Parcel carriers want to serve campuses, business parks and side streets with a small battery-electric delivery van that drives itself, with no cab and no one on board. A depot worker fills its four lockers. At each stop a customer opens one of them from the right-hand kerb and must not reach the other three. With the power dead, staff must still get every locker open, and no one may be shut inside. A bystander must be able to stop the van by hand, and it must still brake if its main brake supply fails.

The carrier supplies the driving kit, which needs a clear view all round: a spinning roof lidar (102 mm across, 76 mm high), four hemispherical blind-spot lidars (90 mm across), small cameras, and a computer of 220 × 260 × 70 mm that gives off 130 W.

The van works outdoors in rain and road salt, and is kept and charged under cover above 5 °C.

| Need | Target |
|---|---|
| Volume | 300 a year |
| Payload | 800 kg, 200 kg a locker |
| Each locker | at least 0.6 m³; clear opening at least 500 wide, 800 mm high |
| Loading floor | at most 800 mm above ground |
| Outside size | at most 3.8 × 1.5 × 2.2 m |
| Empty mass | at most 1,000 kg |
| Speed, slope | 40 km/h; laden start on 20 % |
| Turning circle between kerbs | at most 9.5 m |
| Ground clearance, standing laden | at least 100 mm |
| Range, laden | at least 120 km |
| Recharge | within 8 h, Type 2 inlet, 230 V 16 A |
| Air temperature | −10 to 40 °C |
| Works cost without driving kit | at most €22,000; all tooling at most €200,000 |

The designer's answer:

**What the wheels must carry**

I expect about 830 kg empty, and 1,630 kg with the payload. I design for 1,700 kg, which is 16.7 kN, or 4.2 kN a wheel if the lockers are loaded evenly. A 165/65 R13 tyre of load index 81 carries 462 kg, or 4.5 kN. It is 545 mm across, so it fits under a low floor. For potholes I take three times the standing load.

**Four doors in one row**

Lockers stacked two by two would need fewer posts. But within 2.2 m, with about 0.25 m of sensors on the roof and a floor near 0.69 m, some 1.26 m is left. Each opening would be under 630 mm high, and the brief wants 800. So the four doors stand side by side, 732 mm apart, and the box is 3,090 mm long. Each locker runs the full width of the van.

**A steel ladder below, a bonded box above**

A single aluminium shell would save some frame weight, but it would have to take the suspension loads into thin sheet. A steel ladder takes them directly, needs only sawn tube, laser-cut and bent plate and a welding jig, and can be built while the box is built elsewhere.

The two rails are 50 × 100 × 3 mm tube in S355. With 14 kN of sprung weight spread over the 1,900 mm wheelbase, the moment is 14 × 1.9 / 8 = 3.3 kNm. Tripled and shared by two rails of 22,400 mm³, that gives about 220 MPa, under the steel's yield of 355 MPa. Fatigue at the welds has yet to be worked out.

The box is a welded frame of 6063 extrusions. Their lips and ledges locate 27 mm panels: 25 mm foam between 1 mm aluminium skins. Steel skins over the same 16 m² would add 82 kg. A 2 mm polyurethane joint round each panel takes up the welded frame's error. Eight M12 bolts hold the box to the ladder, with plastic pads between aluminium and steel.

**One motor in a rigid rear axle**

Two hub motors would leave out the gearbox, but would need two inverters and add weight to the wheels. The cost limit decides for one 7.5 kW motor with 120 Nm peak, lying ahead of the axle at hub height, clear of the road.

Two helical stages, 19:59 and 17:56, give 10.2:1. At 40 km/h the motor turns at 4,000 of its 5,000 rpm. Peak axle torque is 120 × 10.23 × 0.95 = 1,166 Nm, only 3 % within the differential's 1,200 Nm. Without losses it would be 1,228 Nm, so the inverter must cap the motor at 117 Nm driving and 111 Nm braking. At a 272 mm wheel radius that still pushes with 4.2 kN. A 20 % slope asks for 3.3 kN, plus 0.2 kN of rolling drag. The motor's continuous torque holds only about 7 %.

Leaf springs locate the axle without links. The wheels stand 135 mm outside them, so the tripled moment is 12.5 kN × 0.135 m = 1.7 kNm. In the 70 × 58 mm axle tube, also S355, that is 95 MPa. The sand-cast gear case is the middle of this beam, so its floors are 14 mm thick; their stress and fatigue life are still to be calculated. Each half shaft takes up to 600 Nm through a 25 mm neck, at 196 MPa in shear, so it is 42CrMo4, which when tempered yields at about 375 MPa in shear.

**Front wheels that steer under a low floor**

A rigid front axle would be cheaper, but it moves against a rack fixed to the frame and steers over bumps. I use double wishbones of laser-cut S355 with coil-over dampers, all below the floor.

To turn a standing laden wheel takes about (0.7/3) × √(4,200³/250,000) = 127 Nm. For two wheels on 128 mm arms, shortened at full lock, that is 2.4 kN at the rack. The motor's 75 Nm peak on a 17 mm pinion radius gives 4.4 kN.

**Energy between the axles**

Twenty-four LFP cells of 240 Ah give 76.8 V and 18.4 kWh. In the box they would take locker room. Hung between the axles, the pack leaves the floor at 685 mm. It drops out downward after eight bolts. The welded steel tray has a gasketed lid and a vent. A fused disconnect splits the string in the middle.

**Doors for strangers**

Each leaf is a foam sandwich on two stainless strap hinges. The motorised bolt sits on the fixed post, so its motor cable need not cross the hinge. It is bevelled and sprung, so the door locks when it is pushed shut. With the power dead, a key opens a small flap, and a knob behind it draws the bolt by cable. A second knob inside frees anyone shut in. Partitions from floor to roof keep the lockers apart, and a tongue runs between each pair of locks.

**Sight and cooling**

The roof lidar stands on a mast at the front. The four dome lidars hang under corner pods that overhang the body, so they see down its sides. The computer sits behind the nose. A filter fan moves 55 m³/h, so some 176 W of electronics warm the air by about 10 K. On a 40 °C day that makes 50 °C, which the carrier has to confirm for the computer.

**Tooling for 300 a year**

- Steel and aluminium plate is laser-cut and bent, with inside radii of one to two and a half thicknesses. Tube is sawn.
- Box profiles are extruded, so one die gives lip, ledge and hollow together.
- Nose, bumpers, skirts and roof box are vacuum-formed with 3° draft. Injection tools for parts over a metre wide would use up the tooling budget. Nose and tail share one form, and so do both bumpers.
- Only the lock plate, grip and pod cover are injection-moulded. One mould serves all four pods, which are then drilled to suit.
- Knuckles and hinges are investment-cast, and gears hobbed and case-hardened.
- Wheels, brakes, dampers, leaf springs, motors, differential, battery modules and all electronics but the lock and lamp board are bought.

**Cables, assembly and service**

Traction cables run behind the pack, the charging cable beside it, and 12 V and signal cables along the rails. Brake hoses and motor leads have slack where the suspension moves. Sensor cables rise behind the nose and pass under the roof through grommets.

The frame is welded and coated first, then takes suspension, steering, rear axle, electronics and battery. The box frame is bolted on. Floor, partitions, locks and doors follow while the left wall and roof are still open. Shells, skirts and sensors come last. Nose and bumpers come off past their cables through open slots.

**Check against the brief**

The model doesn't yet have the changes required below: it still has the tyres of load index 81 with the wheels, springs, frame and box height that go with them, open lock cables under the locker roofs, no support behind the middle of the computer's deck, and no stop button on either side.

- Payload: missed. The sums above hold only if the load is centred across the van. Tyre margin is only 8 %, so 200 kg a locker is a firm limit. A full load lying more than about 90 mm to one side overloads the tyres there, as it does when every parcel is left by the doors. No van may carry parcels until light-van tyres of load index 90 (600 kg) replace them, with wheels, springs and frame worked out to match: the load may then lie (2 × 600 − 850) × 960/800 = 420 mm off. In 13 inches such tyres are about 578 mm across and would strike the sills at full bump, so the box must sit 20 mm higher on the ladder; floor and roof then rise by (578 − 545)/2 + 20 = 37 mm, within their limits.
- Lockers: met. The smallest has about 0.7 m³ below the cables. The clear opening is at least 553 × 890 mm, allowing for the bolt and the cable loops at the hinge.
- Lockers kept apart: missed in part. The partitions keep the parcels apart, but the lock cables of the rear doors run open under the roofs of the lockers ahead of them, where a customer could tamper with them. Before release, a sheet-metal duct with security screws has to enclose all cables under the locker roofs; the little height it takes can be spared. How it is fixed, and where each door's own cables and those of the roof lidar leave it, has to be worked out.
- Loading floor: met, 685 mm.
- Outside size: met, about 3.43 × 1.34 × 1.97 m.
- Empty mass: met on the 830 kg estimate. Adding up the pieces gives nearer 870 kg.
- Speed and slope: met by calculation, with 4,000 of 5,000 rpm and 4.2 kN of push against 3.5 kN; the larger tyres leave 3.9 kN.
- Turning circle: met, 2 × (1,900/sin 29° + 82 + 83) = 8.2 m.
- Ground clearance: met, about 120 mm. The lowest point is the inner end of the front lower wishbones, 163 mm up when empty; the payload lowers it by some 25 mm, and the tyres squash by about 20. The gear case keeps about 128 mm.
- Range: to be tested. At 0.12 kWh/km, 90 % of the charge gives 138 km.
- Recharge: met, 18.4 / 3.3 = 5.6 h plus losses.
- View all round: to be tested.
- Weather and temperature: to be tested.
- Emergency braking: to be tested. The parking brake has its own controller, two feeds and a stored charge.
- Hand stop: missed in part. With a button on the tail alone, someone in front of the van would have to walk more than 3 m to it, so nose and tail each have one, wired in series; the nose's stands in the middle of the badge. But someone at the doors or on the left still has to walk round to one. Both sides must each get a button before the van drives among people, tested in the same stop loop; where they fit has to be worked out.
- Locker access without power: met, by key outside and knob inside.
- Volume: to be tested on the first series. The processes are chosen for 300 a year.
- Cost: not costed. The single motor, leaf springs, formed shells and shared tools serve it, but neither the €22,000 a van nor the €200,000 of tooling is shown. Parts and tools must be priced before release.

Some weak points stay open. The payload presses each rear spring down 1,962/125 = 16 mm, which leaves 8 mm before the rubber buffers, so the laden ride is hard. At the front the laden van already rests lightly on its foam aids. The springs that come with the new tyres have to leave more travel at both ends. The sheet deck that carries the computer is flexible fore and aft, and may let it touch the nose shell in hard braking; it needs a support from the front wall behind its middle. One trade-off I accept: the two middle doors hinge on one post, so they cannot both swing to their 100° stops at once.

design.py (build123d, millimetres) builds the pieces and their assembly, and ends with product, the parts list, where each made piece names the folder of its shop programs. Its other words: bodies: what moves as one, the first standing still; joins: how the copies of a body hold; joints: a tree, each at 0 in the pose drawn; stops: copies that meet at the end of a range; loops: pins that close a linkage; couples: gears, screws, belts and cables; rolls: how it runs on the floor; springs: their two ends; cables: drawn only; order: each copy with the way it comes from, and how far; show: about six seconds of the product at work; along: threaded on before the wire is fixed; bends: pressed aside as the other moves; carries: the load of its use; yearly: how many are made in a year; spec: the ratings, loads, sizes and flows of such a product; drives: what moves each axis; tools: tool points with their payload. Part 1 of 6:

FILE: design.py
"""Cabless electric delivery van with four locker doors on its right side. x is forward, y to its left, z up."""

import functools
import math

from build123d import *


# ---- Wheels: 165/65 R13 tyres on 13 x 4.5J rims; the hub's sizes are measured outward from the wheel's mounting face
AXLE_X, TRACK, TYRE_D, TYRE_W = 950, 960, 545, 165
HUB_Z = TYRE_D / 2
WHEEL_OFFSET = 35
HUB_FACE = TRACK / 2 + WHEEL_OFFSET
RIM_R, BEAD_R, RIM_HALF, SPOKES, SPOKE_W = 182.5, 165, 57, 10, 15
STUD_CIRCLE, STUD_HOLE, PILOT_D, NUT_SEAT, NUT_CONE = 100, 12.5, 60, 14, (14, 23)  # 60 degree seats for the wheel nuts
FRONT_TURN, REAR_TURN, TREAD_BLOCKS = 4, -54, 48
DISC_D, DISC_IN, DISC_OUT, HAT_T, FLANGE_IN = 230, -41, -29, 6, -18
CALIPER_SEAT, CALIPER_LUG, CALIPER_TURN = -57, (62, 45), 15
HUB_IN, HUB_OUT, CUP_IN, CUP_OUT, STUB_END = -55, 12, -28, -10, 24
TAPER_SMALL, TAPER_LARGE = (25, 52, 16.25, 15, 13), (40, 68, 19, 19, 14.5)  # 30205 and 32008: bore, outside, width, cone, cup
CONE_IN, CONE_OUT = CUP_IN - TAPER_LARGE[2], CUP_OUT + TAPER_SMALL[2]
WASHER_T, WASHER_FLAT, CASTLE_NUT, SPLIT_PIN_D, SPLIT_PIN_Z = 3, 8.5, (30, 8, 28, 13), 4, 19.5  # the nut: across flats, body, crown, height
BALL_LARGE, AXLE_BEARING, TUBE_END, HUB_PILOT_L, SHAFT_END = (40, 80, 18), -51, -25, 18, 26.5  # rear hub on a 6208
THREAD_RUN_OUT = 3.5  # the shaft's thread runs out inside the hub, so that the nut seats

# ---- Ladder frame
RAIL, RAIL_Y, RAIL_Z, RAIL_X = (50, 100, 3, 6), 190, 470, 1500  # sections: width, height, wall, corner radius
RAIL_TOP = RAIL_Z + RAIL[1]
BEARER, BEARER_Y = (60, 30, 4, 6), 527
BEARER_TOP = RAIL_TOP + BEARER[1]
MID_BEARER, END_BEARER = 550, 1380
MOUNT_XS = (-END_BEARER, -MID_BEARER, MID_BEARER, END_BEARER)
MOUNT_Y, MOUNT_T, PAD_T, FLOOR_PLUG_D = 450, 20, 2, 30
BEAM_L, BRIDGE_L, CROSS_L = 960, 600, 2 * RAIL_Y - RAIL[0]
SKIRT_RAIL, SKIRT_RAIL_L, CORNER_RAIL = (40, 20, 2, 3), 1500, (1145, 1535)
PLATE_T, WEB_T, BRACKET_T, STAY_T = 6, 3, 5, 2
TRAY_X, TRAY_L, TRAY_Z, TRAY_TOP, TRAY_T = 1310, 360, 300, 510, 3
BAY_X, BAY_Y, BAY_BOLT = 88, 105, 55
INLET_X, INLET_Z, INLET_D, EARTH_RISE, EARTH_FLANGE = 250, 410, 63, 75, 2

# ---- Front suspension and steering, as (y, z) on the left side
LOWER_PIVOT, UPPER_PIVOT, LOWER_BALL, UPPER_BALL = (150, 205), (190, 383), (415, 175), (380, 375)
STRUT_TOP, STRUT_FOOT = (255, 530), (320, 200)
STRUT_L = math.dist(STRUT_TOP, STRUT_FOOT)
EYE_W, SIDE_PLAY, BOLT_HOLE = 32, 0.2, 12.5
SPRING_WIRE, SPRING_D, SPRING_COILS, SPRING_SEAT, SPRING_L, SPRING_FREE = 14, 84, 6, 66, 210, 224.5  # 190 N/mm: the payload takes two fifths of the bump stroke
STRUT_STROKE, STRUT_PISTON, AID_L = (-34, 13), 140, 33  # bump and rebound; the spring is still seated on full rebound
PIVOT_TUBE_L, PIVOT_TUBE_D, BUSH_D, SPINDLE_D = 200, 32, 23, 20
SPINDLE_L = PIVOT_TUBE_L + 2 * (1.5 + SIDE_PLAY)
ARM_W, ARM_T, UPPER_ARM_T = 94, 6, 8
BALL_JOINT, TIE_JOINT = (30, 42, 9, 18, 14), (24, 34, 7, 15, 12)  # ball, cup, the cup's rim over the ball's centre, large end of the 1:10 taper, thread
BALL_FLANGE, BALL_BOLT, BALL_COLLAR, EAR_T, EAR_W, STUD_TAPER = -12, 35, 24, 20, 40, 0.1
BOOT_SEAT, BOOT_SKIRT, BOOT_T = -2, 74, 1.5  # the skirt ends so many degrees from the stud
KNUCKLE_T, STUB_SEAT, STUB_COLLAR, SHOULDER_R = 24, 35, 50, 1
KNUCKLE_Y = HUB_FACE + CALIPER_SEAT
STEER_BALL = (-128, 386, 255)  # full lock turns the inner wheel by 35 degrees and the outer one by 29
RACK_X, RACK_Z, RACK_D, RACK_L, RACK_BALL, RACK_TRAVEL = 805, 275, 25, 330, 195, 62
RACK_MODULE, RACK_PINION, RACK_PITCH_LINE, RACK_GAPS, PINION_Y = 2, 17, 9, 25, 56  # pinion and yoke guide one end of the rack, and a bush its plain end
PINION_X = RACK_X - RACK_PITCH_LINE - RACK_MODULE * RACK_PINION / 2
HOUSING_HALF, SPIGOT_L, SPIGOT_D, HOUSING_Z = 88, 14, 44, (-35, 47)
HOUSING_BACK = AXLE_X - SPINDLE_L / 2 - PLATE_T - RACK_X
HOUSING_BOLTS = [(y, z) for y in (-76, 76) for z in (-22, 26)]
STEER_BOLTS = [(4, -50), (4, 50)]
YOKE_BORE, YOKE_X, YOKE_PLAY, YOKE_POCKET, YOKE_PLUG_D = 22.5, (6, 28), 0.1, (13, 11.5), 24  # the plug backs the yoke up once it has lifted by its play
YOKE_WIRE, YOKE_SPRING_D, YOKE_COILS, YOKE_FREE = 1.8, 12, 3, 16  # 150 N
PINION_BEARINGS = (-29, 30)
TIE_ROD_L = math.dist((RACK_X - AXLE_X, RACK_BALL, RACK_Z), STEER_BALL)

# ---- Rear drive axle
STAGE_1, STAGE_2, HELIX = (2, 19, 59), (3, 17, 56), 15  # normal module, pinion, wheel; no two tooth counts share a factor
COUNTER_X = STAGE_2[0] * (STAGE_2[1] + STAGE_2[2]) / 2 / math.cos(math.radians(HELIX))
INPUT_X = COUNTER_X + STAGE_1[0] * (STAGE_1[1] + STAGE_1[2]) / 2 / math.cos(math.radians(HELIX))
FINAL_RATIO = STAGE_1[2] / STAGE_1[1] * STAGE_2[2] / STAGE_2[1]
BACKLASH, SHAFT_SPLINE, HUB_SPLINE, MOTOR_SPLINE = 0.1, (1, 26), (1, 36), (1, 18)  # JIS D 2001 splines 28 x 26 x 1, 38 x 36 x 1 and 20 x 18 x 1
HELICAL_BACKLASH = 0.16  # round the pitch circle
SPLINE_ANGLE, SPLINE_SHIFT, SPLINE_PLAY = 20, 0.8, 0.04  # the hob cuts the shafts' roots 0.25 deeper than that standard asks
CASE_R, CASE_FLOOR, CASE_WALL, CASE_FACE, CASE_SEAT, CASE_FLANGE, CASE_FILLET = (96, 54), 56, 6, 86, 71, 12, 3
CASE_FLOOR_T = 14  # the floors carry the axle's bending from tube to tube
CASE_BOLT_RING, TUBE_BOLT_CIRCLE, MOTOR_BOLT_CIRCLE, RING_BOLT_CIRCLE = 18, 100, 92, 116
OIL_PORTS, OIL_PORT_D = [(74, -45), (0, -82), (74, 45)], 14  # filler at the oil's level, drain and breather
SHIM_T, END_PLAY = 0.5, 0.1  # shims are chosen to preload the taper bearings, and to leave the input shaft its end play
RING_GEAR, COUNTER_TEETH, COUNTER_GEAR, INPUT_TEETH, INPUT_SPLINE = (-44, -14), (-47, -11), (6, 30), (3, 33), (96, 120)
DIFF_D, GEAR_SEAT_D, GEAR_HUB_END, KEY = 88, 32, 46, (10, 8, 36)
TUBE_D, TUBE_BORE, TUBE_START, TUBE_FLANGE_T, BRAKE_PLATE_T = 70, 58, 82, 11, 12
SOCKET, BEARING_HOUSING_D = (-90, -75), 98  # the tube's end lies in this socket of the bearing housing
SHAFT_START, SHAFT_D, SHAFT_SEAL_D, SHAFT_COLLAR, SPLINE_L, NECK_L = 26, 35, 30, 48, 23, 12
MOTOR_D, MOTOR_L, MOTOR_FLANGE_T, MOTOR_NECK, MOTOR_THREAD = 176, 200, 12, 44, 16
LEAF_Y, LEAF_W, LEAF_T, LEAF_SEAT, SEAT_T, EYE_Z = 345, 60, 8, 53, 8, 400
CENTRE_BOLT, BUFFER, BUFFER_GAP, BUFFER_BRACKET_W = (14, 7), (50, 50), 24, 90  # the centre bolt's head locates the axle; the buffer stops it before a tyre meets the sill
LEAF_HALF = AXLE_X - MID_BEARER
SHACKLE_Z, SHACKLE_EYE, U_BOLT_Y, CLAMP_T = 510, (40, 30, 54), 40, 12  # the eye's outside, bore and length
SHACKLE_L = math.hypot(END_BEARER - AXLE_X - LEAF_HALF, SHACKLE_Z - EYE_Z)
U_BOLT_R = TUBE_D / 2 + 6
DAMPER_Y, DAMPER_TOP, DAMPER_FOOT = 270, (-1130, STRUT_TOP[1]), (-1035, 215)
DAMPER_L, DAMPER_STROKE, DAMPER_PISTON = math.dist(DAMPER_TOP, DAMPER_FOOT), (-64, 64), 112

# ---- Traction battery: 24 LFP cells, 76.8 V, 240 Ah
PACK_X, PACK_Y, PACK_Z, PACK_T, PACK_LIP, PACK_FLANGE_T = 420, 390, 225, 2, 20, 4
PACK_ANGLE, STRINGER_L = (25, 25, 3), 830
PACK_BEAM, PACK_BEAM_L = (50, 50, 8), 800
PACK_TOP = RAIL_Z - PACK_BEAM[2]
PACK_EAR, PACK_BOLT_X, PACK_BOLT_YS = 62, PACK_X + 44, (-350, -120, 120, 350)  # the pack hangs by its flange, beyond the lid
LID_T, LID_GAP, LID_GASKET, LID_PITCH, INSULATOR_T = 3, 2, (12, 3), 100, 1  # the spacers let the screws squeeze the gasket by a third
MODULE, MODULE_X, MODULE_Y, POLE_X, POLE_H = (360, 176, 205), 195, 95, 150, 8
SWITCH_BOX, PACK_PORT_X, PACK_PORT_Z, PACK_PORT_D = (-120, -290), 130, 340, 50
CONTACTOR_BOX, MANAGER = (220, 110, 150), (220, 120, 40)

# ---- Cargo box
BOX_X, BOX_Y, BOX_Z, BOX_TOP = 1545, 580, 605, 1712
WALL, CORNER, SILL_H, POST_W, PROFILE_T = 40, 42, 80, 78, 3
SIDE_X, END_Y = BOX_X - CORNER, BOX_Y - CORNER
FLOOR_Z, FLOOR_T = BOX_Z + SILL_H, 18
JOIST = (60, 45, 4)
SKIN_T, CORE_T = 1, 25
PANEL_T = CORE_T + 2 * SKIN_T
GLUE_GAP, PANEL_R = 2, 8  # the gap round every bonded panel takes up the welded frame's tolerance, and is filled with polyurethane
LIP_H, LEDGE_W, WALL_POST = 15, 18, (60, WALL - PANEL_T, 2.5, 1)  # what the panels lie against
PARTITION_T, PARTITION_FLANGE, PARTITION_SCREW, DUCT, DUCT_D = 3, 30, 18, (-470, 1590), 44
PARTITION_SCREW_YS, PARTITION_SCREW_ZS = (-420, -140, 140, 420), (-270, -90, 90, 270)  # into the floor, and into the post above and below the lock
CAP_L, CAP_W, CAP_DROP, CAP_T = 214, 150, 42, 2
DRIP_Z, DRIP_L, TRIM_W, TRIM_Z = 1640, 1515, 30, (652, 1632)
DRIP_SCREW_PITCH, DRIP_SCREW_Z, BUTT_GAP = 737.5, 1661, 1

# ---- Doors: x along the van, y up and z out of the wall, from the door's middle
DOOR_W, DOOR_H, DOOR_GAP, DOOR_Z = 686, 945, 46, 669
DOOR_PITCH, DOOR_LAP = DOOR_W + DOOR_GAP, (POST_W - DOOR_GAP) / 2
LINTEL_Z = DOOR_Z + DOOR_H - DOOR_LAP
DOOR_FACE, DOOR_SKIN_T, SEAL_W, EDGE_T, EDGE_SHOWN = 8, 1.5, 21, 2, (15, 30)
DOOR_BACK = DOOR_FACE - CORE_T - 2 * DOOR_SKIN_T
LEAF_PANEL = (DOOR_W - 2 * (SEAL_W + EDGE_T), DOOR_H - 2 * (SEAL_W + EDGE_T))
HINGE_YS, PIN_X, PIN_H, PIN_D, DOOR_SWING = (-385, 306), 11, 22, 8, 100
KNUCKLE_R, HEEL_R, STRAP_NECK, HINGE_H, HINGE_SCREW_Y = 9, 2.5, 40, 66, 27
STRAP_L, STRAP_SCREWS = 188, [(110, -21), (110, 21), (178, 0)]
LOCK_PLATE, LOCK_AT, LOCK_T = (205, 355), (DOOR_W / 2 - 175, -23), 3
RECESS, RECESS_Y, RECESS_DEEP, GRIP_W, GRIP_X = (116, 135), 55, 24, 54, 29
FLAP, FLAP_Y, KEY_X, KEY_D, LED_Y = (116, 93), -90, 17, 16, 150
FLAP_LEDGE, FLAP_GAP, GASKET_T, CAM_L, PULL_X, PULL_D = (8, 2), 1.4, 2, 44, -20, 8  # behind the flap
SEAL_LIP, EDGE_PLAY = 1.5, 0.6  # the lip is squeezed against the frame; the edge's slot has room for glue lines and coating
PULL_GUIDE_L, PULL_STEM, PULL_KNOB, PULL_REST = 24, 4, (22, 4), 4
BOLT_H, BOLT_STROKE, KEEPER_X, LOCK_SCREW_X, LOCK_SCREW_Y = -55, 12, DOOR_W / 2 - 33, 20, 36

# ---- Nose, tail, bumpers and skirts
SHELL_T, SHELL_R, FORM_PAST, DRAFT, SEALANT = 3, 3, 14, 3, 0.5
NOSE_L, NOSE_R, NOSE_TOP_R, NOSE_T, RAMP = 90, 85, 40, 4, 15
BAND_Z, BAND_T, WINDOW = (1233, 1466), 3, (820, 180)
BADGE_Z, BADGE_D, BADGE_RISE, EYE_WINDOW, EYE_WINDOW_Z, BEACON_Z = 930, 212, 6, (180, 36), 1650, 1605
CLEAT_L, CLEAT_SCREWS, CLEAT_X = 700, (-300, 300), 16
POD_WAYS, CHASSIS_WAYS, WAY_D, WAY_MOUTH = [(15, -490), (15, 490)], [(15, -390), (15, 390)], 25, 16  # cable ways, open to the rim so that shell and bumper come off past the cables
SEAM = 2
SKIRT_TOP, LEDGE_Z, CREASE_Z, SKIRT_Z, SEAM_Z = 603, (540, 566), 292, 200, 255
SKIRT_OUT, SKIRT_BAND, SKIRT_TUCK, SKIRT_BACK = 10, -7, -20, -45  # from the box's side
ARCH_R, ARCH_Z, ARCH_TIP = 330, 295, 160
SKIRT_SCREW_Z, MID_SCREWS, CORNER_SCREWS, MARKER_X, MARKER_HOLE, DIMPLE_D = 584, (-713, -236, 236, 713), (1165, 1490), 1230, 8, 12
STAY_W, STAY_FOOT, STAY_SCREW = (-28, 10), (-10, 18), 9
HATCH, HATCH_Z, HATCH_LOCK_Z = (1010, 185), 410, 350
LINER_Y, LINER_W, LINER_T, LINER_SCREWS = 460, 130, 1.5, [(-110, 0), (110, 0)]
BUMPER_L, BUMPER_BAND, BUMPER_R = 108, 76, 80
LAMP_Y, LAMP_Z, LAMP_D, LAMP_THREAD = 440, 418, 132, 100
LAMP_BRACKET_W, LAMP_BRACKET_RISE, LAMP_BRACKET_BEND = 70, 94, 14
INDICATOR, INDICATOR_TURN, LEAD_D = (22, 165, 4), 45, 6
AIR_X, AIR_Y, AIR_D, AIR_PITCH, FILTER = 50, 180, 36, 42, (40, 172, 10)  # cooling air comes up through the bumper on the left and goes down on the right
PLATE, PLATE_Z, HOLDER_T, PLATE_SCREWS = (440, 140), 410, 6, [(y, z) for y in (-150, 150) for z in (-42, 40)]
SONAR_D, SONAR_Z, BUTTON_D, PANEL_PLAY = 18, 574, 22, 0.5

# ---- Roof sensors
POD_AT, POD_L, POD_W, POD_H, POD_SEAM = (1562, 558), 304, 220, 90, 17
POD_CUTS, POD_BEVEL, POD_ARM_T = ((72, 52), (42, 42)), 20, 6
POD_Z = BOX_TOP + CAP_T
DOME_AT, DOME_D, DOME_SCREWS = (78, 38), 90, [(22, 38), (78, -18)]
POD_SCREWS, POD_PILLARS = [(-112, 2), (-76, 2), (-37, -62)], [(-20, 20), (96, -50)]
POD_CABLE, POD_WAY_D = (BOX_X + POD_WAYS[1][0] - POD_AT[0], POD_WAYS[1][1] - POD_AT[1]), 22
VENT, VENT_ZS, CAMERA_Z, LENS_D, CAMERA_SCREW, BEZEL = (96, 5), (29, 40, 51, 62), 47, 18, 23, (72, 36, 1)
ROOF_BOX_X, ROOF_BOX, ROOF_CAMERA_YS = 1322, (444, 430, 150), (-110, 110)
LIDAR_X, LIDAR_D, LIDAR_H, PEDESTAL_D, PEDESTAL_H, CAP_D = 1397, 102, 76, 190, 22, 240
MAST_SCREW_CIRCLE, LIDAR_SCREW_CIRCLE = 130, 70
ANTENNA_X, FRONT_ANTENNA_X = -1227, 1195

# ---- Electronics in the nose, on a plate against the front wall
DECK, DECK_Z, DECK_RISE, DECK_T = (760, 420), 950, 16, 2
STUD_BASE, FOOT_REACH, DECK_FEET = 1.2, 17, [(x, y) for x in (-402, 402) for y in (-170, 170)]
DISPLAY, NAVIGATOR = (WINDOW[0] - 20, WINDOW[1] - 10, 99), (110, 130, 45)
COMPUTER_Y, SWITCH_AT, MODEM_AT, BOARD_AT, UNIT_SCREW = 170, (-170, -120), (170, -150), (-170, 90), 45
BOARD, BOARD_HOLES, STANDOFF_H = (140, 90, 1.6), [(x, y) for x in (-64, 64) for y in (-39, 39)], 10
LOCK_PLUGS, LAMP_PLUGS, SUPPLY_PLUG = [(x, 34) for x in (-42, -14, 14, 42)], [(-46, -34), (-18, -34), (10, -34)], (40, -34)

HEX = {4: (7, 2.8, 3.2), 5: (8, 3.5, 4.7), 6: (10, 4, 5.2), 8: (13, 5.3, 6.8), 10: (16, 6.4, 8.4), 12: (18, 7.5, 10.8)}  # across flats, head, nut
PITCH = {3: 0.5, 4: 0.7, 5: 0.8, 6: 1, 8: 1.25, 10: 1.5, 12: 1.75, 14: 1.5, 24: 1.5}
TAPPING_PILOT, BEARING_GRIP, K5 = 3.8, 0.02, 0.011  # a bearing's seat is so much under size in the housing, and over size on the shaft
ADD, CUT, KEEP = Mode.ADD, Mode.SUBTRACT, Mode.INTERSECT


# ======== Sketches and features ========

def sin(degrees):
    return math.sin(math.radians(degrees))


def cos(degrees):
    return math.cos(math.radians(degrees))


def tan(degrees):
    return math.tan(math.radians(degrees))


def polar(radius, degrees, x=0, y=0):
    return x + radius * cos(degrees), y + radius * sin(degrees)


def bolt_circle(d, count, first=45, x=0):
    return [polar(d / 2, first + 360 * k / count, x) for k in range(count)]


def joined(arcs):
    """The face inside a round of corners (one point) and arcs (three points), with straight lines between them."""
    edges = []
    for arc, after in zip(arcs, arcs[1:] + arcs[:1]):
        if len(arc) == 3:
            edges.append(Edge.make_three_point_arc(*arc))
        if (Vector(after[0]) - Vector(arc[-1])).length > 1e-6:
            edges.append(Edge.make_line(arc[-1], after[0]))
    face = Face(Wire(edges))
    return face if face.normal_at().Z > 0 else -face


def outline(*corners):
    """A face through corners (x, y); a third number is that corner's radius."""
    points, arcs = [Vector(c[0], c[1]) for c in corners], []
    for k, (corner, p) in enumerate(zip(corners, points)):
        if len(corner) < 3 or not corner[2]:
            arcs.append([p])
            continue
        a, b = (points[k - 1] - p).normalized(), (points[(k + 1) % len(points)] - p).normalized()
        half = a.get_angle(b) / 2
        reach = corner[2] / tan(half)
        arcs.append([p + a * reach, p + (a + b).normalized() * (corner[2] / sin(half) - corner[2]), p + b * reach])
    return joined(arcs)


def hull(*circles):
    """The face that a band encloses round circles (x, y, radius), listed anticlockwise."""
    normals = [math.degrees(math.atan2(b[1] - a[1], b[0] - a[0]) - math.acos((a[2] - b[2]) / math.dist(a[:2], b[:2]))) for a, b in zip(circles, circles[1:] + circles[:1])]
    return joined([[polar(r, normals[k - 1] + f * ((normals[k] - normals[k - 1]) % 360), x, y) for f in (0, 0.5, 1)] for k, (x, y, r) in enumerate(circles)])


def rect(w, h, r=0, x=0, y=0):
    return outline(*[(x + sx * w / 2, y + sy * h / 2, r) for sx, sy in ((-1, -1), (1, -1), (1, 1), (-1, 1))])


def disc(d, x=0, y=0):
    return Face(Wire.make_circle(d / 2, Plane((x, y, 0))))


def hexagon(flats):
    return outline(*bolt_circle(flats / cos(30), 6, 0))


def inset(corners, by):
    """The corners of an anticlockwise outline, with every side moved inward."""
    out = []
    for before, corner, after in zip(corners[-1:] + corners[:-1], corners, corners[1:] + corners[:1]):
        p = Vector(corner[:2])
        a, b = (Vector(0, 0, 1).cross(d.normalized()) for d in (p - Vector(before[:2]), Vector(after[:2]) - p))
        q = p + (a + b) * (by / (1 + a.dot(b)))
        out.append((q.X, q.Y, *[r - by for r in corner[2:]]))
    return out


def strip(t, *path, r=None):
    """The section of sheet bent along a path, with the metal on its left and inside radii r, or of one thickness."""
    r = r or t
    other = inset([*path, (1e4, 1e4)], t)[:-1]
    for k, j in ((0, 1), (-1, -2)):
        along = (Vector(path[j]) - Vector(path[k])).normalized() * (1 if k == 0 else -1)
        other[k] = (path[k][0] - along.Y * t, path[k][1] + along.X * t)
    left = [None, *[(Vector(b) - Vector(a)).cross(Vector(c) - Vector(b)).Z > 0 for a, b, c in zip(path, path[1:], path[2:])], None]
    near = [(*p, {None: 0, True: r + t, False: r}[turn]) for p, turn in zip(path, left)]
    far = [(*p, {None: 0, True: r, False: r + t}[turn]) for p, turn in zip(other, left)]
    return outline(*near, *far[::-1])


def gear(module, teeth, pressure=20, backlash=BACKLASH, tip=1, root=1.25, shift=0):
    """Involute teeth, one of them on the x axis."""
    pitch = module * teeth / 2
    base, top, bottom = pitch * cos(pressure), pitch + (shift + tip) * module, pitch + (shift - root) * module

    def involute(r):
        angle = math.acos(min(1, base / r))
        return math.tan(angle) - angle

    def half(r):
        return math.degrees((module * (math.pi / 2 + 2 * shift * tan(pressure)) - backlash) / (2 * pitch) + involute(pitch) - involute(r))

    low = max(base, bottom)
    arcs = []
    for k in range(teeth):
        for way in (-1, 1):
            flank = [polar(r, 360 * k / teeth + way * half(r)) for r in (low, (low + top) / 2, top)]
            foot = [[polar(bottom, 360 * k / teeth + way * half(low))]] if low > bottom else []
            arcs += foot + [flank] if way < 0 else [flank[::-1]] + foot
    return joined(arcs)


def shaft_spline(module, teeth):
    return gear(module, teeth, SPLINE_ANGLE, SPLINE_PLAY, 0.15, 1.25, SPLINE_SHIFT)


def hub_spline(module, teeth):
    return gear(module, teeth, SPLINE_ANGLE, -SPLINE_PLAY, 0.2, 0.8, SPLINE_SHIFT)


def across(axis, at):
    """The sketch plane across an axis: (y, z) for x, (x, z) for y, (x, y) for z."""
    return {"x": Plane.YZ.offset(at), "y": Plane.XZ.offset(-at), "z": Plane.XY.offset(at)}[axis]


def slab(face, axis, a, b, mode=ADD):
    """Extrudes a sketch along an axis from a to b."""
    extrude(across(axis, a) * face, amount=b - a, dir={"x": (1, 0, 0), "y": (0, 1, 0), "z": (0, 0, 1)}[axis], mode=mode)


def rod(d, axis, a, b, *centres, mode=ADD):
    for centre in centres or [(0, 0)]:
        slab(disc(d, *centre), axis, a, b, mode)


def holes(d, axis, a, b, *centres):
    rod(d, axis, a, b, *centres, mode=CUT)


def tapped(d, axis, a, b, *centres):
    """Blind threads from a to b, drilled three pitches deeper."""
    holes(d, axis, a, b, *centres)
    holes(round(d - PITCH[d] + 0.01, 1), axis, b, b + math.copysign(3 * PITCH[d], b - a), *centres)


def turned(profile, mode=ADD):
    """Revolves corners (radius, z) about the z axis."""
    revolve(Plane.XZ * outline(*profile), Axis.Z, mode=mode)


def stepped(start, steps, chamfer=0.5):
    """The corners of a shaft from start through steps (diameter, end), with a lead-in on every outer edge."""
    corners, sizes = [], [0, *[d for d, _ in steps], 0]
    for k, (d, end) in enumerate(steps, 1):
        corners += [(d / 2 - chamfer, start), (d / 2, start + chamfer)] if d - sizes[k - 1] > 2 * chamfer else [(d / 2, start)]
        corners += [(d / 2, end - chamfer), (d / 2 - chamfer, end)] if d - sizes[k + 1] > 2 * chamfer else [(d / 2, end)]
        start = end
    return corners


def filleted(corners, *these):
    """A shaft's corners, with a fillet at these shoulders (diameter, z)."""
    return [(r, z, SHOULDER_R) if any(math.dist((2 * r, z), corner) < 1e-6 for corner in these) else (r, z) for r, z in corners]


def bored(start, steps, chamfer=0.5):
    """The corners of a bore from start through steps (diameter, end), with a lead-in at both mouths."""
    corners, z = [], start
    for d, end in steps:
        corners += [(d / 2, z), (d / 2, end)]
        z = end
    (r0, z0), (r1, z1) = corners[0], corners[-1]
    return [(r0 + chamfer, z0), (r0, z0 + chamfer), *corners[1:-1], (r1, z1 - chamfer), (r1 + chamfer, z1)]


def lathed(outside, bore=None, mode=ADD):
    turned(outside + (bore[::-1] if bore else [(0, outside[-1][1]), (0, outside[0][1])]), mode)


def box_tube(section, axis, length):
    w, h, wall, r = section
    slab(rect(w, h, r), axis, -length / 2, length / 2)
    slab(rect(w - 2 * wall, h - 2 * wall, max(r - wall, 0)), axis, -length / 2, length / 2, CUT)


def tapered(faces, axis, mode=ADD):
    """Straight walls between sketches, given as (place along the axis, sketch)."""
    loft([across(axis, at) * face for at, face in faces], ruled=True, mode=mode)


def inside_edges(part):
    """The edges of a solid's sharp inside corners."""
    def hollow(edge):
        middle = edge @ 0.5
        normals = [face.normal_at(middle) for face in part.faces() if any(edge.is_same(other) for other in face.edges())]
        return len(normals) == 2 and normals[0].dot(normals[1]) < 0.98 and part.solid().is_inside(middle + (normals[0] - normals[1]).normalized() * 0.3)

    return part.edges().filter_by(hollow)


def grown(core, skin):
    """A forming tool (skin 0) or the sheet on it: the core with every edge rounded."""
    return core.solid().offset_3d([], SHELL_R + skin, kind=Kind.ARC)


def hollowed(form, axis, a, b, wall=SHELL_T):
    """A formed shell, trimmed to what lies between a and b."""
    add(form(wall))
    slab(rect(5000, 5000), axis, a, b, KEEP)
    add(form(0), mode=CUT)


def at(x=0, y=0, z=0, way=(0, 0, 1), x_dir=None):
    """A place whose z axis points along way."""
    return Plane((x, y, z), x_dir=x_dir or ((1, 0, 0) if abs(Vector(way).normalized().X) < 1e-9 else Vector(0, 0, 1).cross(Vector(way))), z_dir=way).location


# ======== Nose, tail, bumpers and skirts: formed sheet, with x or y measured from the box's face ========

CORE = SHELL_T + SHELL_R
BEHIND = FORM_PAST + CORE + 4


def nose_plan(by):
    """The nose from above, moved in by a distance."""
    side = [(-BEHIND, BOX_Y + BEHIND * tan(DRAFT) - by), (NOSE_L - by, BOX_Y - (NOSE_L - by) * tan(DRAFT) - by, NOSE_R - by)]
    return outline(*[(x, -y, *r) for x, y, *r in side], *side[::-1])


@functools.cache
def nose_form(skin):
    by, shift = NOSE_T - skin, (NOSE_T - skin) * tan(RAMP / 2)
    low, high, ramp = BAND_Z[0] - 1 - shift, BAND_Z[1] + 1 + shift, BAND_T / tan(RAMP)
    with BuildPart() as form:
        slab(nose_plan(by), "z", BOX_Z - 5, BOX_TOP + 5)
        slab(outline((-50, BOX_Z + by - 50 * tan(DRAFT)), (150, BOX_Z + by + 150 * tan(DRAFT)), (150, BOX_TOP - by - 150 * tan(DRAFT)), (-50, BOX_TOP - by + 50 * tan(DRAFT))), "y", -700, 700, KEEP)
        rim = [e for e in form.edges() if e.center().X > 1 - BEHIND]
        fillet([e for e in rim if e.bounding_box().min.Z > BOX_TOP - 20], NOSE_TOP_R - by)
        fillet([e for e in form.edges() if e.center().X > 1 - BEHIND and e.bounding_box().max.Z < BOX_Z + 20], 14 - by)
        with BuildPart(mode=CUT):  # seat of the dark band
            slab(rect(400, 1400), "z", low - 2 * ramp, high + 2 * ramp)
            tapered([(low - 2 * ramp, nose_plan(by - BAND_T)), (low, nose_plan(by + BAND_T)), (high, nose_plan(by + BAND_T)), (high + 2 * ramp, nose_plan(by - BAND_T))], "z", CUT)
        top = BADGE_D + 10 - 2 * shift
        tapered([(NOSE_L - by, disc(top + 2 * BADGE_RISE / tan(RAMP), 0, BADGE_Z)), (NOSE_L - by + BADGE_RISE, disc(top, 0, BADGE_Z))], "x")
    return form.part


BAND_MID = sum(BAND_Z) / 2
NOSE_WINDOWS = [(*WINDOW, 20, 0, BAND_MID), (*EYE_WINDOW, 8, 0, EYE_WINDOW_Z)]
NOSE_CLEATS = [at(0, 0, BOX_TOP, (sin(DRAFT), 0, cos(DRAFT)), (cos(DRAFT), 0, -sin(DRAFT))), at(0, 0, BOX_Z, (sin(DRAFT), 0, -cos(DRAFT)), (cos(DRAFT), 0, sin(DRAFT)))]


NOSE_WAYS = [NOSE_CLEATS[0] * Pos(way) for way in POD_WAYS] + [NOSE_CLEATS[1] * Pos(way) for way in CHASSIS_WAYS]


AIR_ROW = [(0, AIR_PITCH * (k - 1.5)) for k in range(4)]
AIR_HOLES = [(AIR_X, s * AIR_Y + y) for s in (-1, 1) for _, y in AIR_ROW]
NOSE_CORNER = (NOSE_L - NOSE_R, BOX_Y - (NOSE_L - NOSE_R) * tan(DRAFT) - NOSE_R / cos(DRAFT))
BAND_CORNERS = [at(*polar(NOSE_R, s * INDICATOR_TURN, NOSE_CORNER[0], s * NOSE_CORNER[1]), 0, polar(1, s * INDICATOR_TURN)) for s in (-1, 1)]


def make_shell_gasket():
    with BuildPart() as gasket:  # as it sits: the shell's rim squeezes the 3 mm strip by a third
        hollowed(nose_form, "x", 0, SEAM, NOSE_T)
        with Locations(*NOSE_WAYS):
            Cylinder(WAY_D / 2 + 0.3, 12, mode=CUT)
    return gasket.part


def make_end_shell():
    with BuildPart() as shell:
        hollowed(nose_form, "x", SEAM, 200, NOSE_T)
        for window in NOSE_WINDOWS:
            slab(rect(*window), "x", 60, 120, CUT)
        holes(BUTTON_D + PANEL_PLAY, "x", 60, 120, (0, BADGE_Z))
        holes(SONAR_D, "x", 60, 120, (0, BEACON_Z))
        with Locations(*[face * Pos(CLEAT_X, y) for face in NOSE_CLEATS for y in CLEAT_SCREWS]):
            Cylinder(2.75, 12, mode=CUT)
        with Locations(*NOSE_WAYS):
            Cylinder(WAY_D / 2, 12, mode=CUT)
            with Locations((SEAM - POD_WAYS[0][0], 0)):
                Cylinder(WAY_MOUTH / 2, 12, mode=CUT)
        with Locations(*[NOSE_CLEATS[1] * Pos(hole) for hole in AIR_HOLES]):
            Cylinder(AIR_D / 2, 12, mode=CUT)
        with Locations(*[Pos(0, 0, BAND_MID) * corner for corner in BAND_CORNERS]):
            Cylinder(LEAD_D / 2, 20, mode=CUT)
    return shell.part


def make_dark_band():
    with BuildPart() as band:
        slab(nose_plan(0), "z", -(BAND_Z[1] - BAND_Z[0]) / 2, (BAND_Z[1] - BAND_Z[0]) / 2)
        slab(nose_plan(BAND_T), "z", -200, 200, CUT)
        for s in (-1, 1):
            with Locations(Pos(1, s * BOX_Y) * Rot(0, 0, -s * DRAFT) * Pos(-50, 0)):
                Box(100, 100, 400, mode=CUT)
        with Locations(*BAND_CORNERS):  # the indicators' leads
            Cylinder(LEAD_D / 2, 12, mode=CUT)
    return band.part


def make_badge():
    with BuildPart() as badge:
        rod(BADGE_D, "z", 0, 8)
        holes(44, "z", 0, 8)  # passes over the stop button's head
    return badge.part


def bumper_plan(z, side, front):
    corners = [(-BEHIND, BOX_Y + side - CORE + BEHIND * tan(DRAFT)), (front - CORE, BOX_Y + side - CORE - (front - CORE) * tan(DRAFT), BUMPER_R - CORE + side - SKIRT_OUT)]
    return z, outline(*[(x, -y, *r) for x, y, *r in corners], *corners[::-1])


@functools.cache
def bumper_form(skin):
    low, top = SEAM_Z + CORE, SKIRT_TOP - CORE
    with BuildPart() as core:
        tapered([bumper_plan(SEAM_Z, SKIRT_OUT - 12, BUMPER_L - 22), bumper_plan(CREASE_Z, SKIRT_OUT, BUMPER_L), bumper_plan(LEDGE_Z[0] - 2, SKIRT_OUT, BUMPER_L),
                 bumper_plan(LEDGE_Z[1] - 2, SKIRT_BAND, BUMPER_BAND), bumper_plan(SKIRT_TOP, SKIRT_BAND, BUMPER_BAND)], "z")
        slab(outline((-50, low - 50 * tan(DRAFT)), (150, low + 150 * tan(DRAFT)), (150, top - 150 * tan(DRAFT)), (-50, top + 50 * tan(DRAFT))), "y", -700, 700, KEEP)
        tapered([(BUMPER_BAND - CORE - 5, rect(124, 80, 0, 0, SONAR_Z - 23)), (BUMPER_L - CORE, rect(104, 76, 0, 0, SONAR_Z - 23))], "x")  # sensor boss
    return grown(core.part, skin)


def make_bumper():
    with BuildPart() as bumper:
        hollowed(bumper_form, "x", SEAM, 200)
        holes(LAMP_THREAD + PANEL_PLAY, "x", 90, 120, (-LAMP_Y, LAMP_Z), (LAMP_Y, LAMP_Z))
        holes(5.5, "x", 90, 120, *[(y, PLATE_Z + z) for y, z in PLATE_SCREWS])
        holes(SONAR_D, "x", 90, 120, (0, SONAR_Z))
        holes(WAY_D, "z", SKIRT_TOP - 8, SKIRT_TOP, *CHASSIS_WAYS)
        holes(WAY_MOUTH, "z", SKIRT_TOP - 8, SKIRT_TOP, *[(SEAM, y) for _, y in CHASSIS_WAYS])
        holes(12, "z", SKIRT_TOP - 8, SKIRT_TOP, *[(CLEAT_X, y) for y in CLEAT_SCREWS])  # room for the end shell's screws
        holes(AIR_D, "z", SKIRT_TOP - 10, SKIRT_TOP, *AIR_HOLES)
    return bumper.part


def make_number_plate():
    with BuildPart() as plate:
        slab(rect(*PLATE, 10), "z", 0, 2)
        holes(5.5, "z", 0, 2, *PLATE_SCREWS)
    return plate.part


def make_plate_holder():
    with BuildPart() as holder:
        slab(rect(PLATE[0] + 12, PLATE[1] + 12, 16), "z", 0, HOLDER_T)
        holes(5.5, "z", 0, HOLDER_T, *PLATE_SCREWS)
    return holder.part


def skirt_section():
    return outline((SKIRT_BACK - BEHIND, SKIRT_Z - 30), (SKIRT_TUCK - CORE - 10, SKIRT_Z - 30), (SKIRT_OUT - CORE, CREASE_Z), (SKIRT_OUT - CORE, LEDGE_Z[0] - 2),
                   (SKIRT_BAND - CORE, LEDGE_Z[1] - 2), (SKIRT_BAND - CORE, SKIRT_TOP + 10), (SKIRT_BACK - BEHIND, SKIRT_TOP + 10))


def arch_edge(axle, way, by):
    """The skirt's edge at a wheel, from its foot up to the top; way points from the axle to the skirt."""
    r, tip = ARCH_R + by, ARCH_TIP + by - CORE
    angle = math.degrees(math.acos(tip / r))
    arc = [(axle + way * r * cos(a), ARCH_Z + r * sin(a)) for a in (0, angle / 2, angle)]
    return [[(axle + way * r, SKIRT_Z + by)], arc, [(axle + way * tip, SKIRT_TOP - by)]]


def skirt_core(edge):
    """The skirt's section, cut to an edge that leans in by the draft."""
    slab(skirt_section(), "x", -2000, 2000)
    tapered([(y, joined(edge(CORE + (y - SKIRT_BACK) * tan(DRAFT)))) for y in (SKIRT_BACK - BEHIND - 2, SKIRT_OUT + 2)], "y", KEEP)


def sunk(face, floor, skin):
    """A recess of one sheet thickness in a face of the skirt, with sloping sides; floor gives its outline, grown by a distance."""
    by, flare = SHELL_T - skin, 2 * SHELL_T / tan(30)
    tapered([(face - SHELL_T - by, floor(by * tan(15))), (face + SHELL_T - by, floor(by * tan(15) + flare))], "y", CUT)


def sunk_panel(corners, skin):
    sunk(SKIRT_OUT, lambda more: outline(*inset(corners, -more)), skin)


def dimples(xs, skin):
    for x in xs:
        sunk(SKIRT_BAND, lambda more: disc(DIMPLE_D + 2 * more, x, SKIRT_SCREW_Z), skin)


@functools.cache
def middle_skirt_form(skin):
    with BuildPart() as core:
        skirt_core(lambda by: arch_edge(AXLE_X, -1, by) + [part[::-1] for part in arch_edge(-AXLE_X, 1, by)[::-1]])
        top = SKIRT_TOP - CORE - 3
        tapered([(y, outline((-62 - e, LEDGE_Z[0] - 20), (62 + e, LEDGE_Z[0] - 20), (22 + e, top + e / 4), (-22 - e, top + e / 4))) for y, e in ((SKIRT_BAND - CORE - 2, 4), (SKIRT_OUT - CORE, 0))], "y")  # sensor boss
    with BuildPart() as form:
        add(grown(core.part, skin))
        sunk_panel([(sx * (HATCH[0] / 2 + 1), HATCH_Z + sz * (HATCH[1] / 2 + 1), 16) for sx, sz in ((-1, -1), (1, -1), (1, 1), (-1, 1))], skin)
        dimples(MID_SCREWS, skin)
    return form.part


def skirt_foot(x):
    """The place of a stay's screw under a skirt's lower edge, which rises beyond the arches; its z points into the skirt."""
    def core(u, y):
        by = CORE + (y - SKIRT_BACK) * tan(DRAFT)
        start = AXLE_X + ARCH_R + by
        return Vector(u, y, SKIRT_Z + by + max(abs(u) - start, 0) * (SEAM_Z - SKIRT_Z) / (BOX_X - by - start))

    p, along, out = (core(x + dx, SKIRT_BACK + STAY_SCREW + dy) for dx, dy in ((0, 0), (1, 0), (0, 1)))
    return Plane(p, x_dir=along - p, z_dir=(along - p).cross(out - p)).offset(-CORE).location


def stay_holes(axle, *xs):
    with Locations(*[Pos(-axle, 0) * skirt_foot(x) for x in xs]):
        Cylinder(2.75, 10, mode=CUT)


HATCH_WINDOW = (HATCH[0] - 24, HATCH[1] - 24, 10, 0, HATCH_Z)


def make_middle_skirt():
    with BuildPart() as skirt:
        hollowed(middle_skirt_form, "y", SKIRT_BACK, 50)
        slab(rect(*HATCH_WINDOW), "y", -10, 20, CUT)
        holes(5.5, "y", -20, 0, *[(x, SKIRT_SCREW_Z) for x in MID_SCREWS])
        holes(SONAR_D, "y", 0, 20, (0, SONAR_Z + 6))
        stay_holes(0, -MID_BEARER, MID_BEARER)
    return skirt.part


@functools.cache
def corner_skirt_form(skin, hand, panel):
    """hand 1: the arch lies toward -x, hand -1: toward +x. x is measured from the axle."""
    end = BOX_X - AXLE_X
    with BuildPart() as core:
        skirt_core(lambda by: arch_edge(0, hand, by) + [[(hand * (end - by), SKIRT_TOP - by)], [(hand * (end - by), SEAM_Z + by)]])
    with BuildPart() as form:
        add(grown(core.part, skin))
        dimples([hand * (x - AXLE_X) for x in CORNER_SCREWS], skin)
        if panel:
            corners = [(ARCH_R + 28, HATCH_Z - HATCH[1] / 2 + 6, 12), (end - 28, HATCH_Z - HATCH[1] / 2 + 6, 12), (end - 28, HATCH_Z + HATCH[1] / 2, 12), (ARCH_R - 30, HATCH_Z + HATCH[1] / 2, 8), (ARCH_R + 16, HATCH_Z + 6, 150)]
            sunk_panel([(hand * x, z, r) for x, z, r in corners][::hand], skin)
    return form.part


def corner_skirt(hand, rear):
    with BuildPart() as skirt:
        hollowed(lambda skin: corner_skirt_form(skin, hand, rear), "y", SKIRT_BACK, 50)
        holes(5.5, "y", -20, 0, *[(hand * (x - AXLE_X), SKIRT_SCREW_Z) for x in CORNER_SCREWS])
        stay_holes(hand * AXLE_X, hand * END_BEARER)
        if not rear:
            holes(MARKER_HOLE, "y", -20, 0, (hand * (MARKER_X - AXLE_X), SKIRT_SCREW_Z))
    return skirt.part


def make_front_left_skirt():
    return corner_skirt(1, False)


def make_front_right_skirt():
    return corner_skirt(-1, False)


def make_rear_left_skirt():
    return corner_skirt(-1, True)


def make_rear_right_skirt():
    return corner_skirt(1, True)


def make_hatch():
    with BuildPart() as hatch:
        slab(rect(*HATCH, 15), "z", 0, SHELL_T)
        holes(KEY_D + PANEL_PLAY, "z", 0, SHELL_T, (0, HATCH_LOCK_Z - HATCH_Z))
    return hatch.part


def make_hatch_liner():
    with BuildPart() as liner:  # fits the skirt's window
        slab(rect(HATCH_WINDOW[0] - 0.6, HATCH_WINDOW[1] - 0.6, HATCH_WINDOW[2]), "z", -SHELL_T, 0)
        holes(KEY_D + PANEL_PLAY, "z", -SHELL_T, 0, (0, HATCH_LOCK_Z - HATCH_Z))
    return liner.part


HATCH_LIP, HATCH_LIP_L = [(-24, 0), (-24, -2), (-4, -2), (-2, -3.2), (6, -3.2), (6, -1.2), (-1.2, -1.2), (-3.2, 0)], 700


def make_hatch_lip():
    with BuildPart() as lip:  # hooks behind the skirt; its step lets the hatch tilt out
        slab(outline(*HATCH_LIP), "x", -HATCH_LIP_L / 2, HATCH_LIP_L / 2)
    return lip.part


def make_wheel_liner():
    top = FLOOR_Z - FLOOR_T
    half = [(ARCH_R + 5, SEAM_Z - top), (ARCH_R + 5, 450 - top), (150, 0)]
    with BuildPart() as liner:
        slab(strip(LINER_T, *half, *[(-x, z) for x, z in half[::-1]]), "y", -LINER_W / 2, LINER_W / 2)
        holes(5.5, "z", -LINER_T, 0, *LINER_SCREWS)
    return liner.part


# ======== Roof: a pod's x points to the van's end, and its y outward for hand 1 ========

def pod_corners(by):
    (a, b), (c, d), x, y = *POD_CUTS, POD_L / 2, POD_W / 2
    half = [(-x, b - y), (a - x, -y), (x - c, -y), (x, d - y)]
    return inset(half + [(u, -v) for u, v in half[::-1]], by)


@functools.cache
def pod_cover_form(skin):
    shoulder = POD_H - POD_BEVEL - 2
    with BuildPart() as core:
        tapered([(z, outline(*pod_corners(CORE + (min(z, shoulder) - POD_SEAM) * tan(DRAFT) + more))) for z, more in ((POD_SEAM - BEHIND, 0), (shoulder, 0), (POD_H - CORE, POD_BEVEL))], "z")
    return grown(core.part, skin)


@functools.cache
def pod_tray_form(skin):
    with BuildPart() as core:
        tapered([(z, outline(*pod_corners(CORE + more))) for z, more in ((CORE, 9), (POD_SEAM - 2, 0.1), (POD_SEAM + BEHIND, 0.1 - (BEHIND + 2) * tan(DRAFT)))], "z")
    return grown(core.part, skin)


def pod_wall(a, b, f=0.5, z=CAMERA_Z):
    """A place on the cover's outside, between two of its corners."""
    p, q = (Vector(pod_corners((z - POD_SEAM) * tan(DRAFT))[k]) for k in (a, b))
    middle, along = p + (q - p) * f, (q - p).normalized()
    return at(middle.X, middle.Y, z, along.cross(Vector(0, 0, 1)) * cos(DRAFT) + Vector(0, 0, sin(DRAFT)), along)


def pod_cameras(hand, rear):
    return [pod_wall(6, 7) if hand > 0 else pod_wall(0, 1)] + rear * [pod_wall(5, 6, 0.42) if hand > 0 else pod_wall(1, 2, 0.58)]


def handed(points, hand):
    return [(x, hand * y) for x, y in points]


def camera_holes(places):
    with Locations(*places):
        Cylinder(LENS_D / 2, 12, mode=CUT)
        with Locations((-CAMERA_SCREW, 0), (CAMERA_SCREW, 0)):
            Cylinder(2.25, 12, mode=CUT)


VENTS = [hull((-VENT[0] / 2, z, VENT[1] / 2), (VENT[0] / 2, z, VENT[1] / 2)) for z in VENT_ZS]


@functools.cache
def pod_cover_moulding():
    with BuildPart() as moulding:
        hollowed(pod_cover_form, "z", POD_SEAM + SEALANT, 200)
        for vent in VENTS:
            slab(vent, "x", -POD_L, POD_L, CUT)
    return moulding.part


def pod_cover(hand, rear):
    with BuildPart() as cover:
        add(pod_cover_moulding())
        camera_holes(pod_cameras(hand, rear))
        holes(5.5, "z", POD_H - 10, POD_H, *handed(POD_PILLARS, hand))
    return cover.part


def make_front_left_pod_cover():
    return pod_cover(1, False)


def make_front_right_pod_cover():
    return pod_cover(-1, False)


def make_rear_left_pod_cover():
    return pod_cover(-1, True)


def make_rear_right_pod_cover():
    return pod_cover(1, True)


def pod_tray(hand):
    with BuildPart() as tray:
        hollowed(pod_tray_form, "z", -10, POD_SEAM)
        holes(DOME_D + 2, "z", 0, SHELL_T, *handed([DOME_AT], hand))
        holes(5.5, "z", 0, SHELL_T, *handed(POD_SCREWS, hand))
        holes(POD_WAY_D + 2, "z", 0, SHELL_T, *handed([POD_CABLE], hand))
    return tray.part


def make_pod_tray_a():
    return pod_tray(1)


def make_pod_tray_b():
    return pod_tray(-1)


def make_camera_bezel():
    with BuildPart() as bezel:
        slab(rect(*BEZEL[:2], 4), "z", 0, BEZEL[2])
        holes(LENS_D, "z", 0, BEZEL[2])
        holes(4.5, "z", 0, BEZEL[2], (-CAMERA_SCREW, 0), (CAMERA_SCREW, 0))
    return bezel.part


def make_pod_arm():
    with BuildPart() as arm:
        slab(outline(*[(*p, 5) for p in pod_corners(16)]), "z", -POD_ARM_T / 2, POD_ARM_T / 2)
        holes(DOME_D + 2, "z", -5, 5, DOME_AT)
        holes(POD_WAY_D, "z", -5, 5, POD_CABLE)
        holes(5.5, "z", -5, 5, *POD_SCREWS)
        holes(5, "z", -5, 5, *DOME_SCREWS, *POD_PILLARS)
    return arm.part


@functools.cache
def roof_box_form(skin):
    length, width, height = ROOF_BOX
    with BuildPart() as core:
        tapered([(z, rect(length - 2 * by, width - 2 * by, 50 - by)) for z, by in ((-BEHIND, CORE - BEHIND * tan(DRAFT)), (height - 24, CORE + (height - 24) * tan(DRAFT)), (height - CORE, CORE + 24))], "z")
    return grown(core.part, skin)


ROOF_CAMERAS = [at(ROOF_BOX[0] / 2 - 75 * tan(DRAFT), y, 75, (cos(DRAFT), 0, sin(DRAFT))) for y in ROOF_CAMERA_YS]
MAST_SCREWS, LIDAR_SCREWS = bolt_circle(MAST_SCREW_CIRCLE, 4), bolt_circle(LIDAR_SCREW_CIRCLE, 3, 0)


def make_roof_box():
    with BuildPart() as cover:
        hollowed(roof_box_form, "z", SEALANT, 200)
        camera_holes(ROOF_CAMERAS)
        holes(5.5, "z", 140, 160, *[(x + LIDAR_X - ROOF_BOX_X, y) for x, y in MAST_SCREWS])
        holes(24, "z", 140, 160, (LIDAR_X - ROOF_BOX_X, 0))
        holes(LEAD_D, "z", 140, 160, (FRONT_ANTENNA_X - ROOF_BOX_X, 0))
    return cover.part


MAST_T = 5


def make_lidar_mast():
    top = ROOF_BOX[2] - SHELL_T
    with BuildPart() as mast:
        slab(strip(MAST_T, (-165, 0), (-115, 0), (-80, top - MAST_T), (80, top - MAST_T), (115, 0), (165, 0), r=8), "x", -65, 65)
        holes(5, "z", top - MAST_T, top, *MAST_SCREWS)
        holes(24, "z", top - MAST_T, top)
    return mast.part


LIDAR_SINK = (10, 6)
PEDESTAL = [(PEDESTAL_D / 2, 0), (PEDESTAL_D / 2, 4), (PEDESTAL_D / 2 - 18, PEDESTAL_H), (12, PEDESTAL_H), (12, 0)]


def make_lidar_pedestal():
    with BuildPart() as pedestal:
        turned(PEDESTAL)
        holes(5.5, "z", 0, PEDESTAL_H, *MAST_SCREWS, *LIDAR_SCREWS)
        holes(LIDAR_SINK[0], "z", 0, LIDAR_SINK[1], *LIDAR_SCREWS)
    return pedestal.part

def make_lidar_cap():
    with BuildPart() as cap:
        rod(CAP_D, "z", 0, 5)
        holes(5.5, "z", 0, 5, *LIDAR_SCREWS)
    return cap.part


# ======== Cargo box: side profiles are drawn with y outward from the box's side ========

SILL = [(-WALL, 0), (2, 0), (2, 45), (0, 47), (0, SILL_H), (-WALL, SILL_H)]
SILL_VOID = inset([(-WALL, 0), (1, 0), (0, SILL_H), (-WALL, SILL_H)], PROFILE_T)
ROOF_RAIL_H = BOX_TOP - LINTEL_Z
ROOF_LEDGE = ROOF_RAIL_H - PANEL_T
ROOF_RAIL = [(-WALL, 0), (0, 0), (0, ROOF_RAIL_H - 2), (-2, ROOF_RAIL_H), (-WALL, ROOF_RAIL_H), (-WALL, ROOF_LEDGE), (-WALL - LEDGE_W, ROOF_LEDGE), (-WALL - LEDGE_W, ROOF_LEDGE - PROFILE_T), (-WALL, ROOF_LEDGE - PROFILE_T)]
ROOF_RAIL_VOID = inset([(-WALL, 0), (0, 0), (0, ROOF_RAIL_H), (-WALL, ROOF_RAIL_H)], PROFILE_T)
WALL_FACE = PANEL_T - WALL
CORNER_POST = (CORNER, CORNER, PROFILE_T, 1)


def end_section(ledge):
    """A box with a lip outside the end wall, and a ledge for the floor or the roof that begins this far from its foot."""
    lip = [(WALL_FACE + PROFILE_T, SILL_H), (WALL_FACE + PROFILE_T, SILL_H + LIP_H), (WALL_FACE, SILL_H + LIP_H), (WALL_FACE, SILL_H)]
    return [(-WALL, 0), (0, 0), (0, SILL_H), *lip, (-WALL, SILL_H), (-WALL, ledge + PROFILE_T), (-WALL - LEDGE_W, ledge + PROFILE_T), (-WALL - LEDGE_W, ledge), (-WALL, ledge)]


END_SILL, END_RAIL = end_section(SILL_H - FLOOR_T - PROFILE_T), end_section(PANEL_T + PROFILE_T)  # the rail stands on its head, with its ledge under those of the side rails
END_VOID = inset([(-WALL, 0), (0, 0), (0, SILL_H), (-WALL, SILL_H)], PROFILE_T)
POST = [(-POST_W / 2, -WALL), (POST_W / 2, -WALL), (POST_W / 2, 0), (-POST_W / 2, 0)]
BEADED_POST = POST[:3] + [(3, 0), (1.5, 2), (-1.5, 2), (-3, 0)] + POST[3:]
GROOVED_POST = POST[:3] + [(1, 0), (0, -1), (-1, 0)] + POST[3:]
POST_H, CORNER_POST_H = LINTEL_Z - FLOOR_Z, BOX_TOP - BOX_Z - CAP_T
DOOR_MID = DOOR_Z + DOOR_H / 2
HINGE_SCREW_X = DOOR_GAP / 2 - PIN_X
DRIP = [(0, 0), (14, 0), (14, 12), (12, 12), (12, 2), (2, 2), (2, BOX_TOP - CAP_DROP - DRIP_Z - 1), (0, BOX_TOP - CAP_DROP - DRIP_Z - 1)]
CLEAT = [(0, -30), (3, -30), (3, -NOSE_T - 3), (26, -NOSE_T - 3 - 23 * tan(DRAFT)), (26, -NOSE_T - 26 * tan(DRAFT)), (0, -NOSE_T)]
CAP_SCREWS = [(POD_AT[0] + x, POD_AT[1] + y) for x, y in POD_SCREWS]
CAP_RIVET_XS, CAP_RIVET_Z = (BOX_X - CAP_L + 34, BOX_X - 56), BOX_TOP - 22


def profile(corners, axis, length, void=None):
    slab(outline(*corners), axis, -length / 2, length / 2)
    if void:
        slab(outline(*void), axis, -length / 2, length / 2, CUT)


def make_sill():
    with BuildPart() as sill:
        profile(SILL, "x", 2 * SIDE_X, SILL_VOID)
    return sill.part


def make_door_sill():
    with BuildPart() as sill:  # the door side is butted at its middle post
        profile(SILL, "x", SIDE_X, SILL_VOID)
    return sill.part


DRIP_SCREWS = [k * DRIP_SCREW_PITCH for k in (-1, 0, 1)]


def roof_rail(start, end, drip_screws=()):
    with BuildPart() as rail:
        slab(outline(*ROOF_RAIL) - outline(*ROOF_RAIL_VOID), "x", start, end)
        holes(TAPPING_PILOT, "z", ROOF_RAIL_H - PROFILE_T, ROOF_RAIL_H, *[(s * x, y - BOX_Y) for x, y in CAP_SCREWS[:2] for s in (-1, 1) if start < s * x < end])
        holes(TAPPING_PILOT, "y", -PROFILE_T, 0, *[(s * x, CAP_RIVET_Z - LINTEL_Z) for x in CAP_RIVET_XS for s in (-1, 1) if start < s * x < end], *[(x, DRIP_SCREW_Z - LINTEL_Z) for x in drip_screws])
    return rail.part


def make_roof_rail():
    return roof_rail(-SIDE_X, SIDE_X)


def make_front_lintel():
    return roof_rail(-SIDE_X, 0, [x - DRIP_L / 2 for x in DRIP_SCREWS])


def make_rear_lintel():
    return roof_rail(0, SIDE_X, [x + DRIP_L / 2 for x in DRIP_SCREWS])


def make_end_sill():
    with BuildPart() as sill:
        profile(END_SILL, "y", 2 * END_Y, END_VOID)
    return sill.part


def make_end_rail():
    with BuildPart() as rail:
        profile(END_RAIL, "y", 2 * END_Y, END_VOID)
        holes(TAPPING_PILOT, "z", 0, PROFILE_T, *[(CAP_SCREWS[2][0] - BOX_X, s * CAP_SCREWS[2][1]) for s in (-1, 1)])
    return rail.part


def make_corner_post():
    with BuildPart() as post:
        box_tube(CORNER_POST, "z", CORNER_POST_H)
    return post.part


def make_wall_post():
    with BuildPart() as post:  # the left wall is bonded against five of these
        box_tube(WALL_POST, "z", POST_H)
    return post.part


HINGE_SCREWS = [(s * HINGE_SCREW_X, y + t * HINGE_SCREW_Y) for s in (-1, 1) for y in HINGE_YS for t in (-1, 1)]
POST_SCREWS = [(-PARTITION_SCREW, LOCK_AT[1] + z) for z in PARTITION_SCREW_ZS]


def make_hinge_post():
    with BuildPart() as post:
        profile(GROOVED_POST, "z", POST_H, inset(POST, PROFILE_T))
        holes(6.6, "y", -PROFILE_T, 0, *HINGE_SCREWS)
        holes(13, "y", -WALL, PROFILE_T - WALL, *HINGE_SCREWS)  # the driver's way in
        holes(TAPPING_PILOT, "y", -WALL, PROFILE_T - WALL, *POST_SCREWS)
    return post.part


def make_lock_post():
    with BuildPart() as post:
        profile(BEADED_POST, "z", POST_H, inset(POST, PROFILE_T))
        holes(TAPPING_PILOT, "y", -WALL, PROFILE_T - WALL, *POST_SCREWS, *[(s * LOCK_SCREW_X, LOCK_AT[1] + t * LOCK_SCREW_Y) for s in (-1, 1) for t in (-1, 1)])
    return post.part


JOIST_L = 2 * (BOX_Y - WALL)


def make_joist():
    w, h, wall = JOIST
    with BuildPart() as joist:
        slab(rect(w, h, 0, 0, h / 2), "y", -JOIST_L / 2, JOIST_L / 2)
        slab(rect(w - 2 * wall, h, 0, 0, h / 2 + wall), "y", -JOIST_L / 2, JOIST_L / 2, CUT)
        holes(14, "z", 0, wall, (0, -MOUNT_Y), (0, MOUNT_Y))
    return joist.part


def make_mount_pad():
    with BuildPart() as pad:  # parts the aluminium from the steel
        slab(rect(44, 70, 5), "z", 0, PAD_T)
        holes(13, "z", 0, PAD_T)
    return pad.part
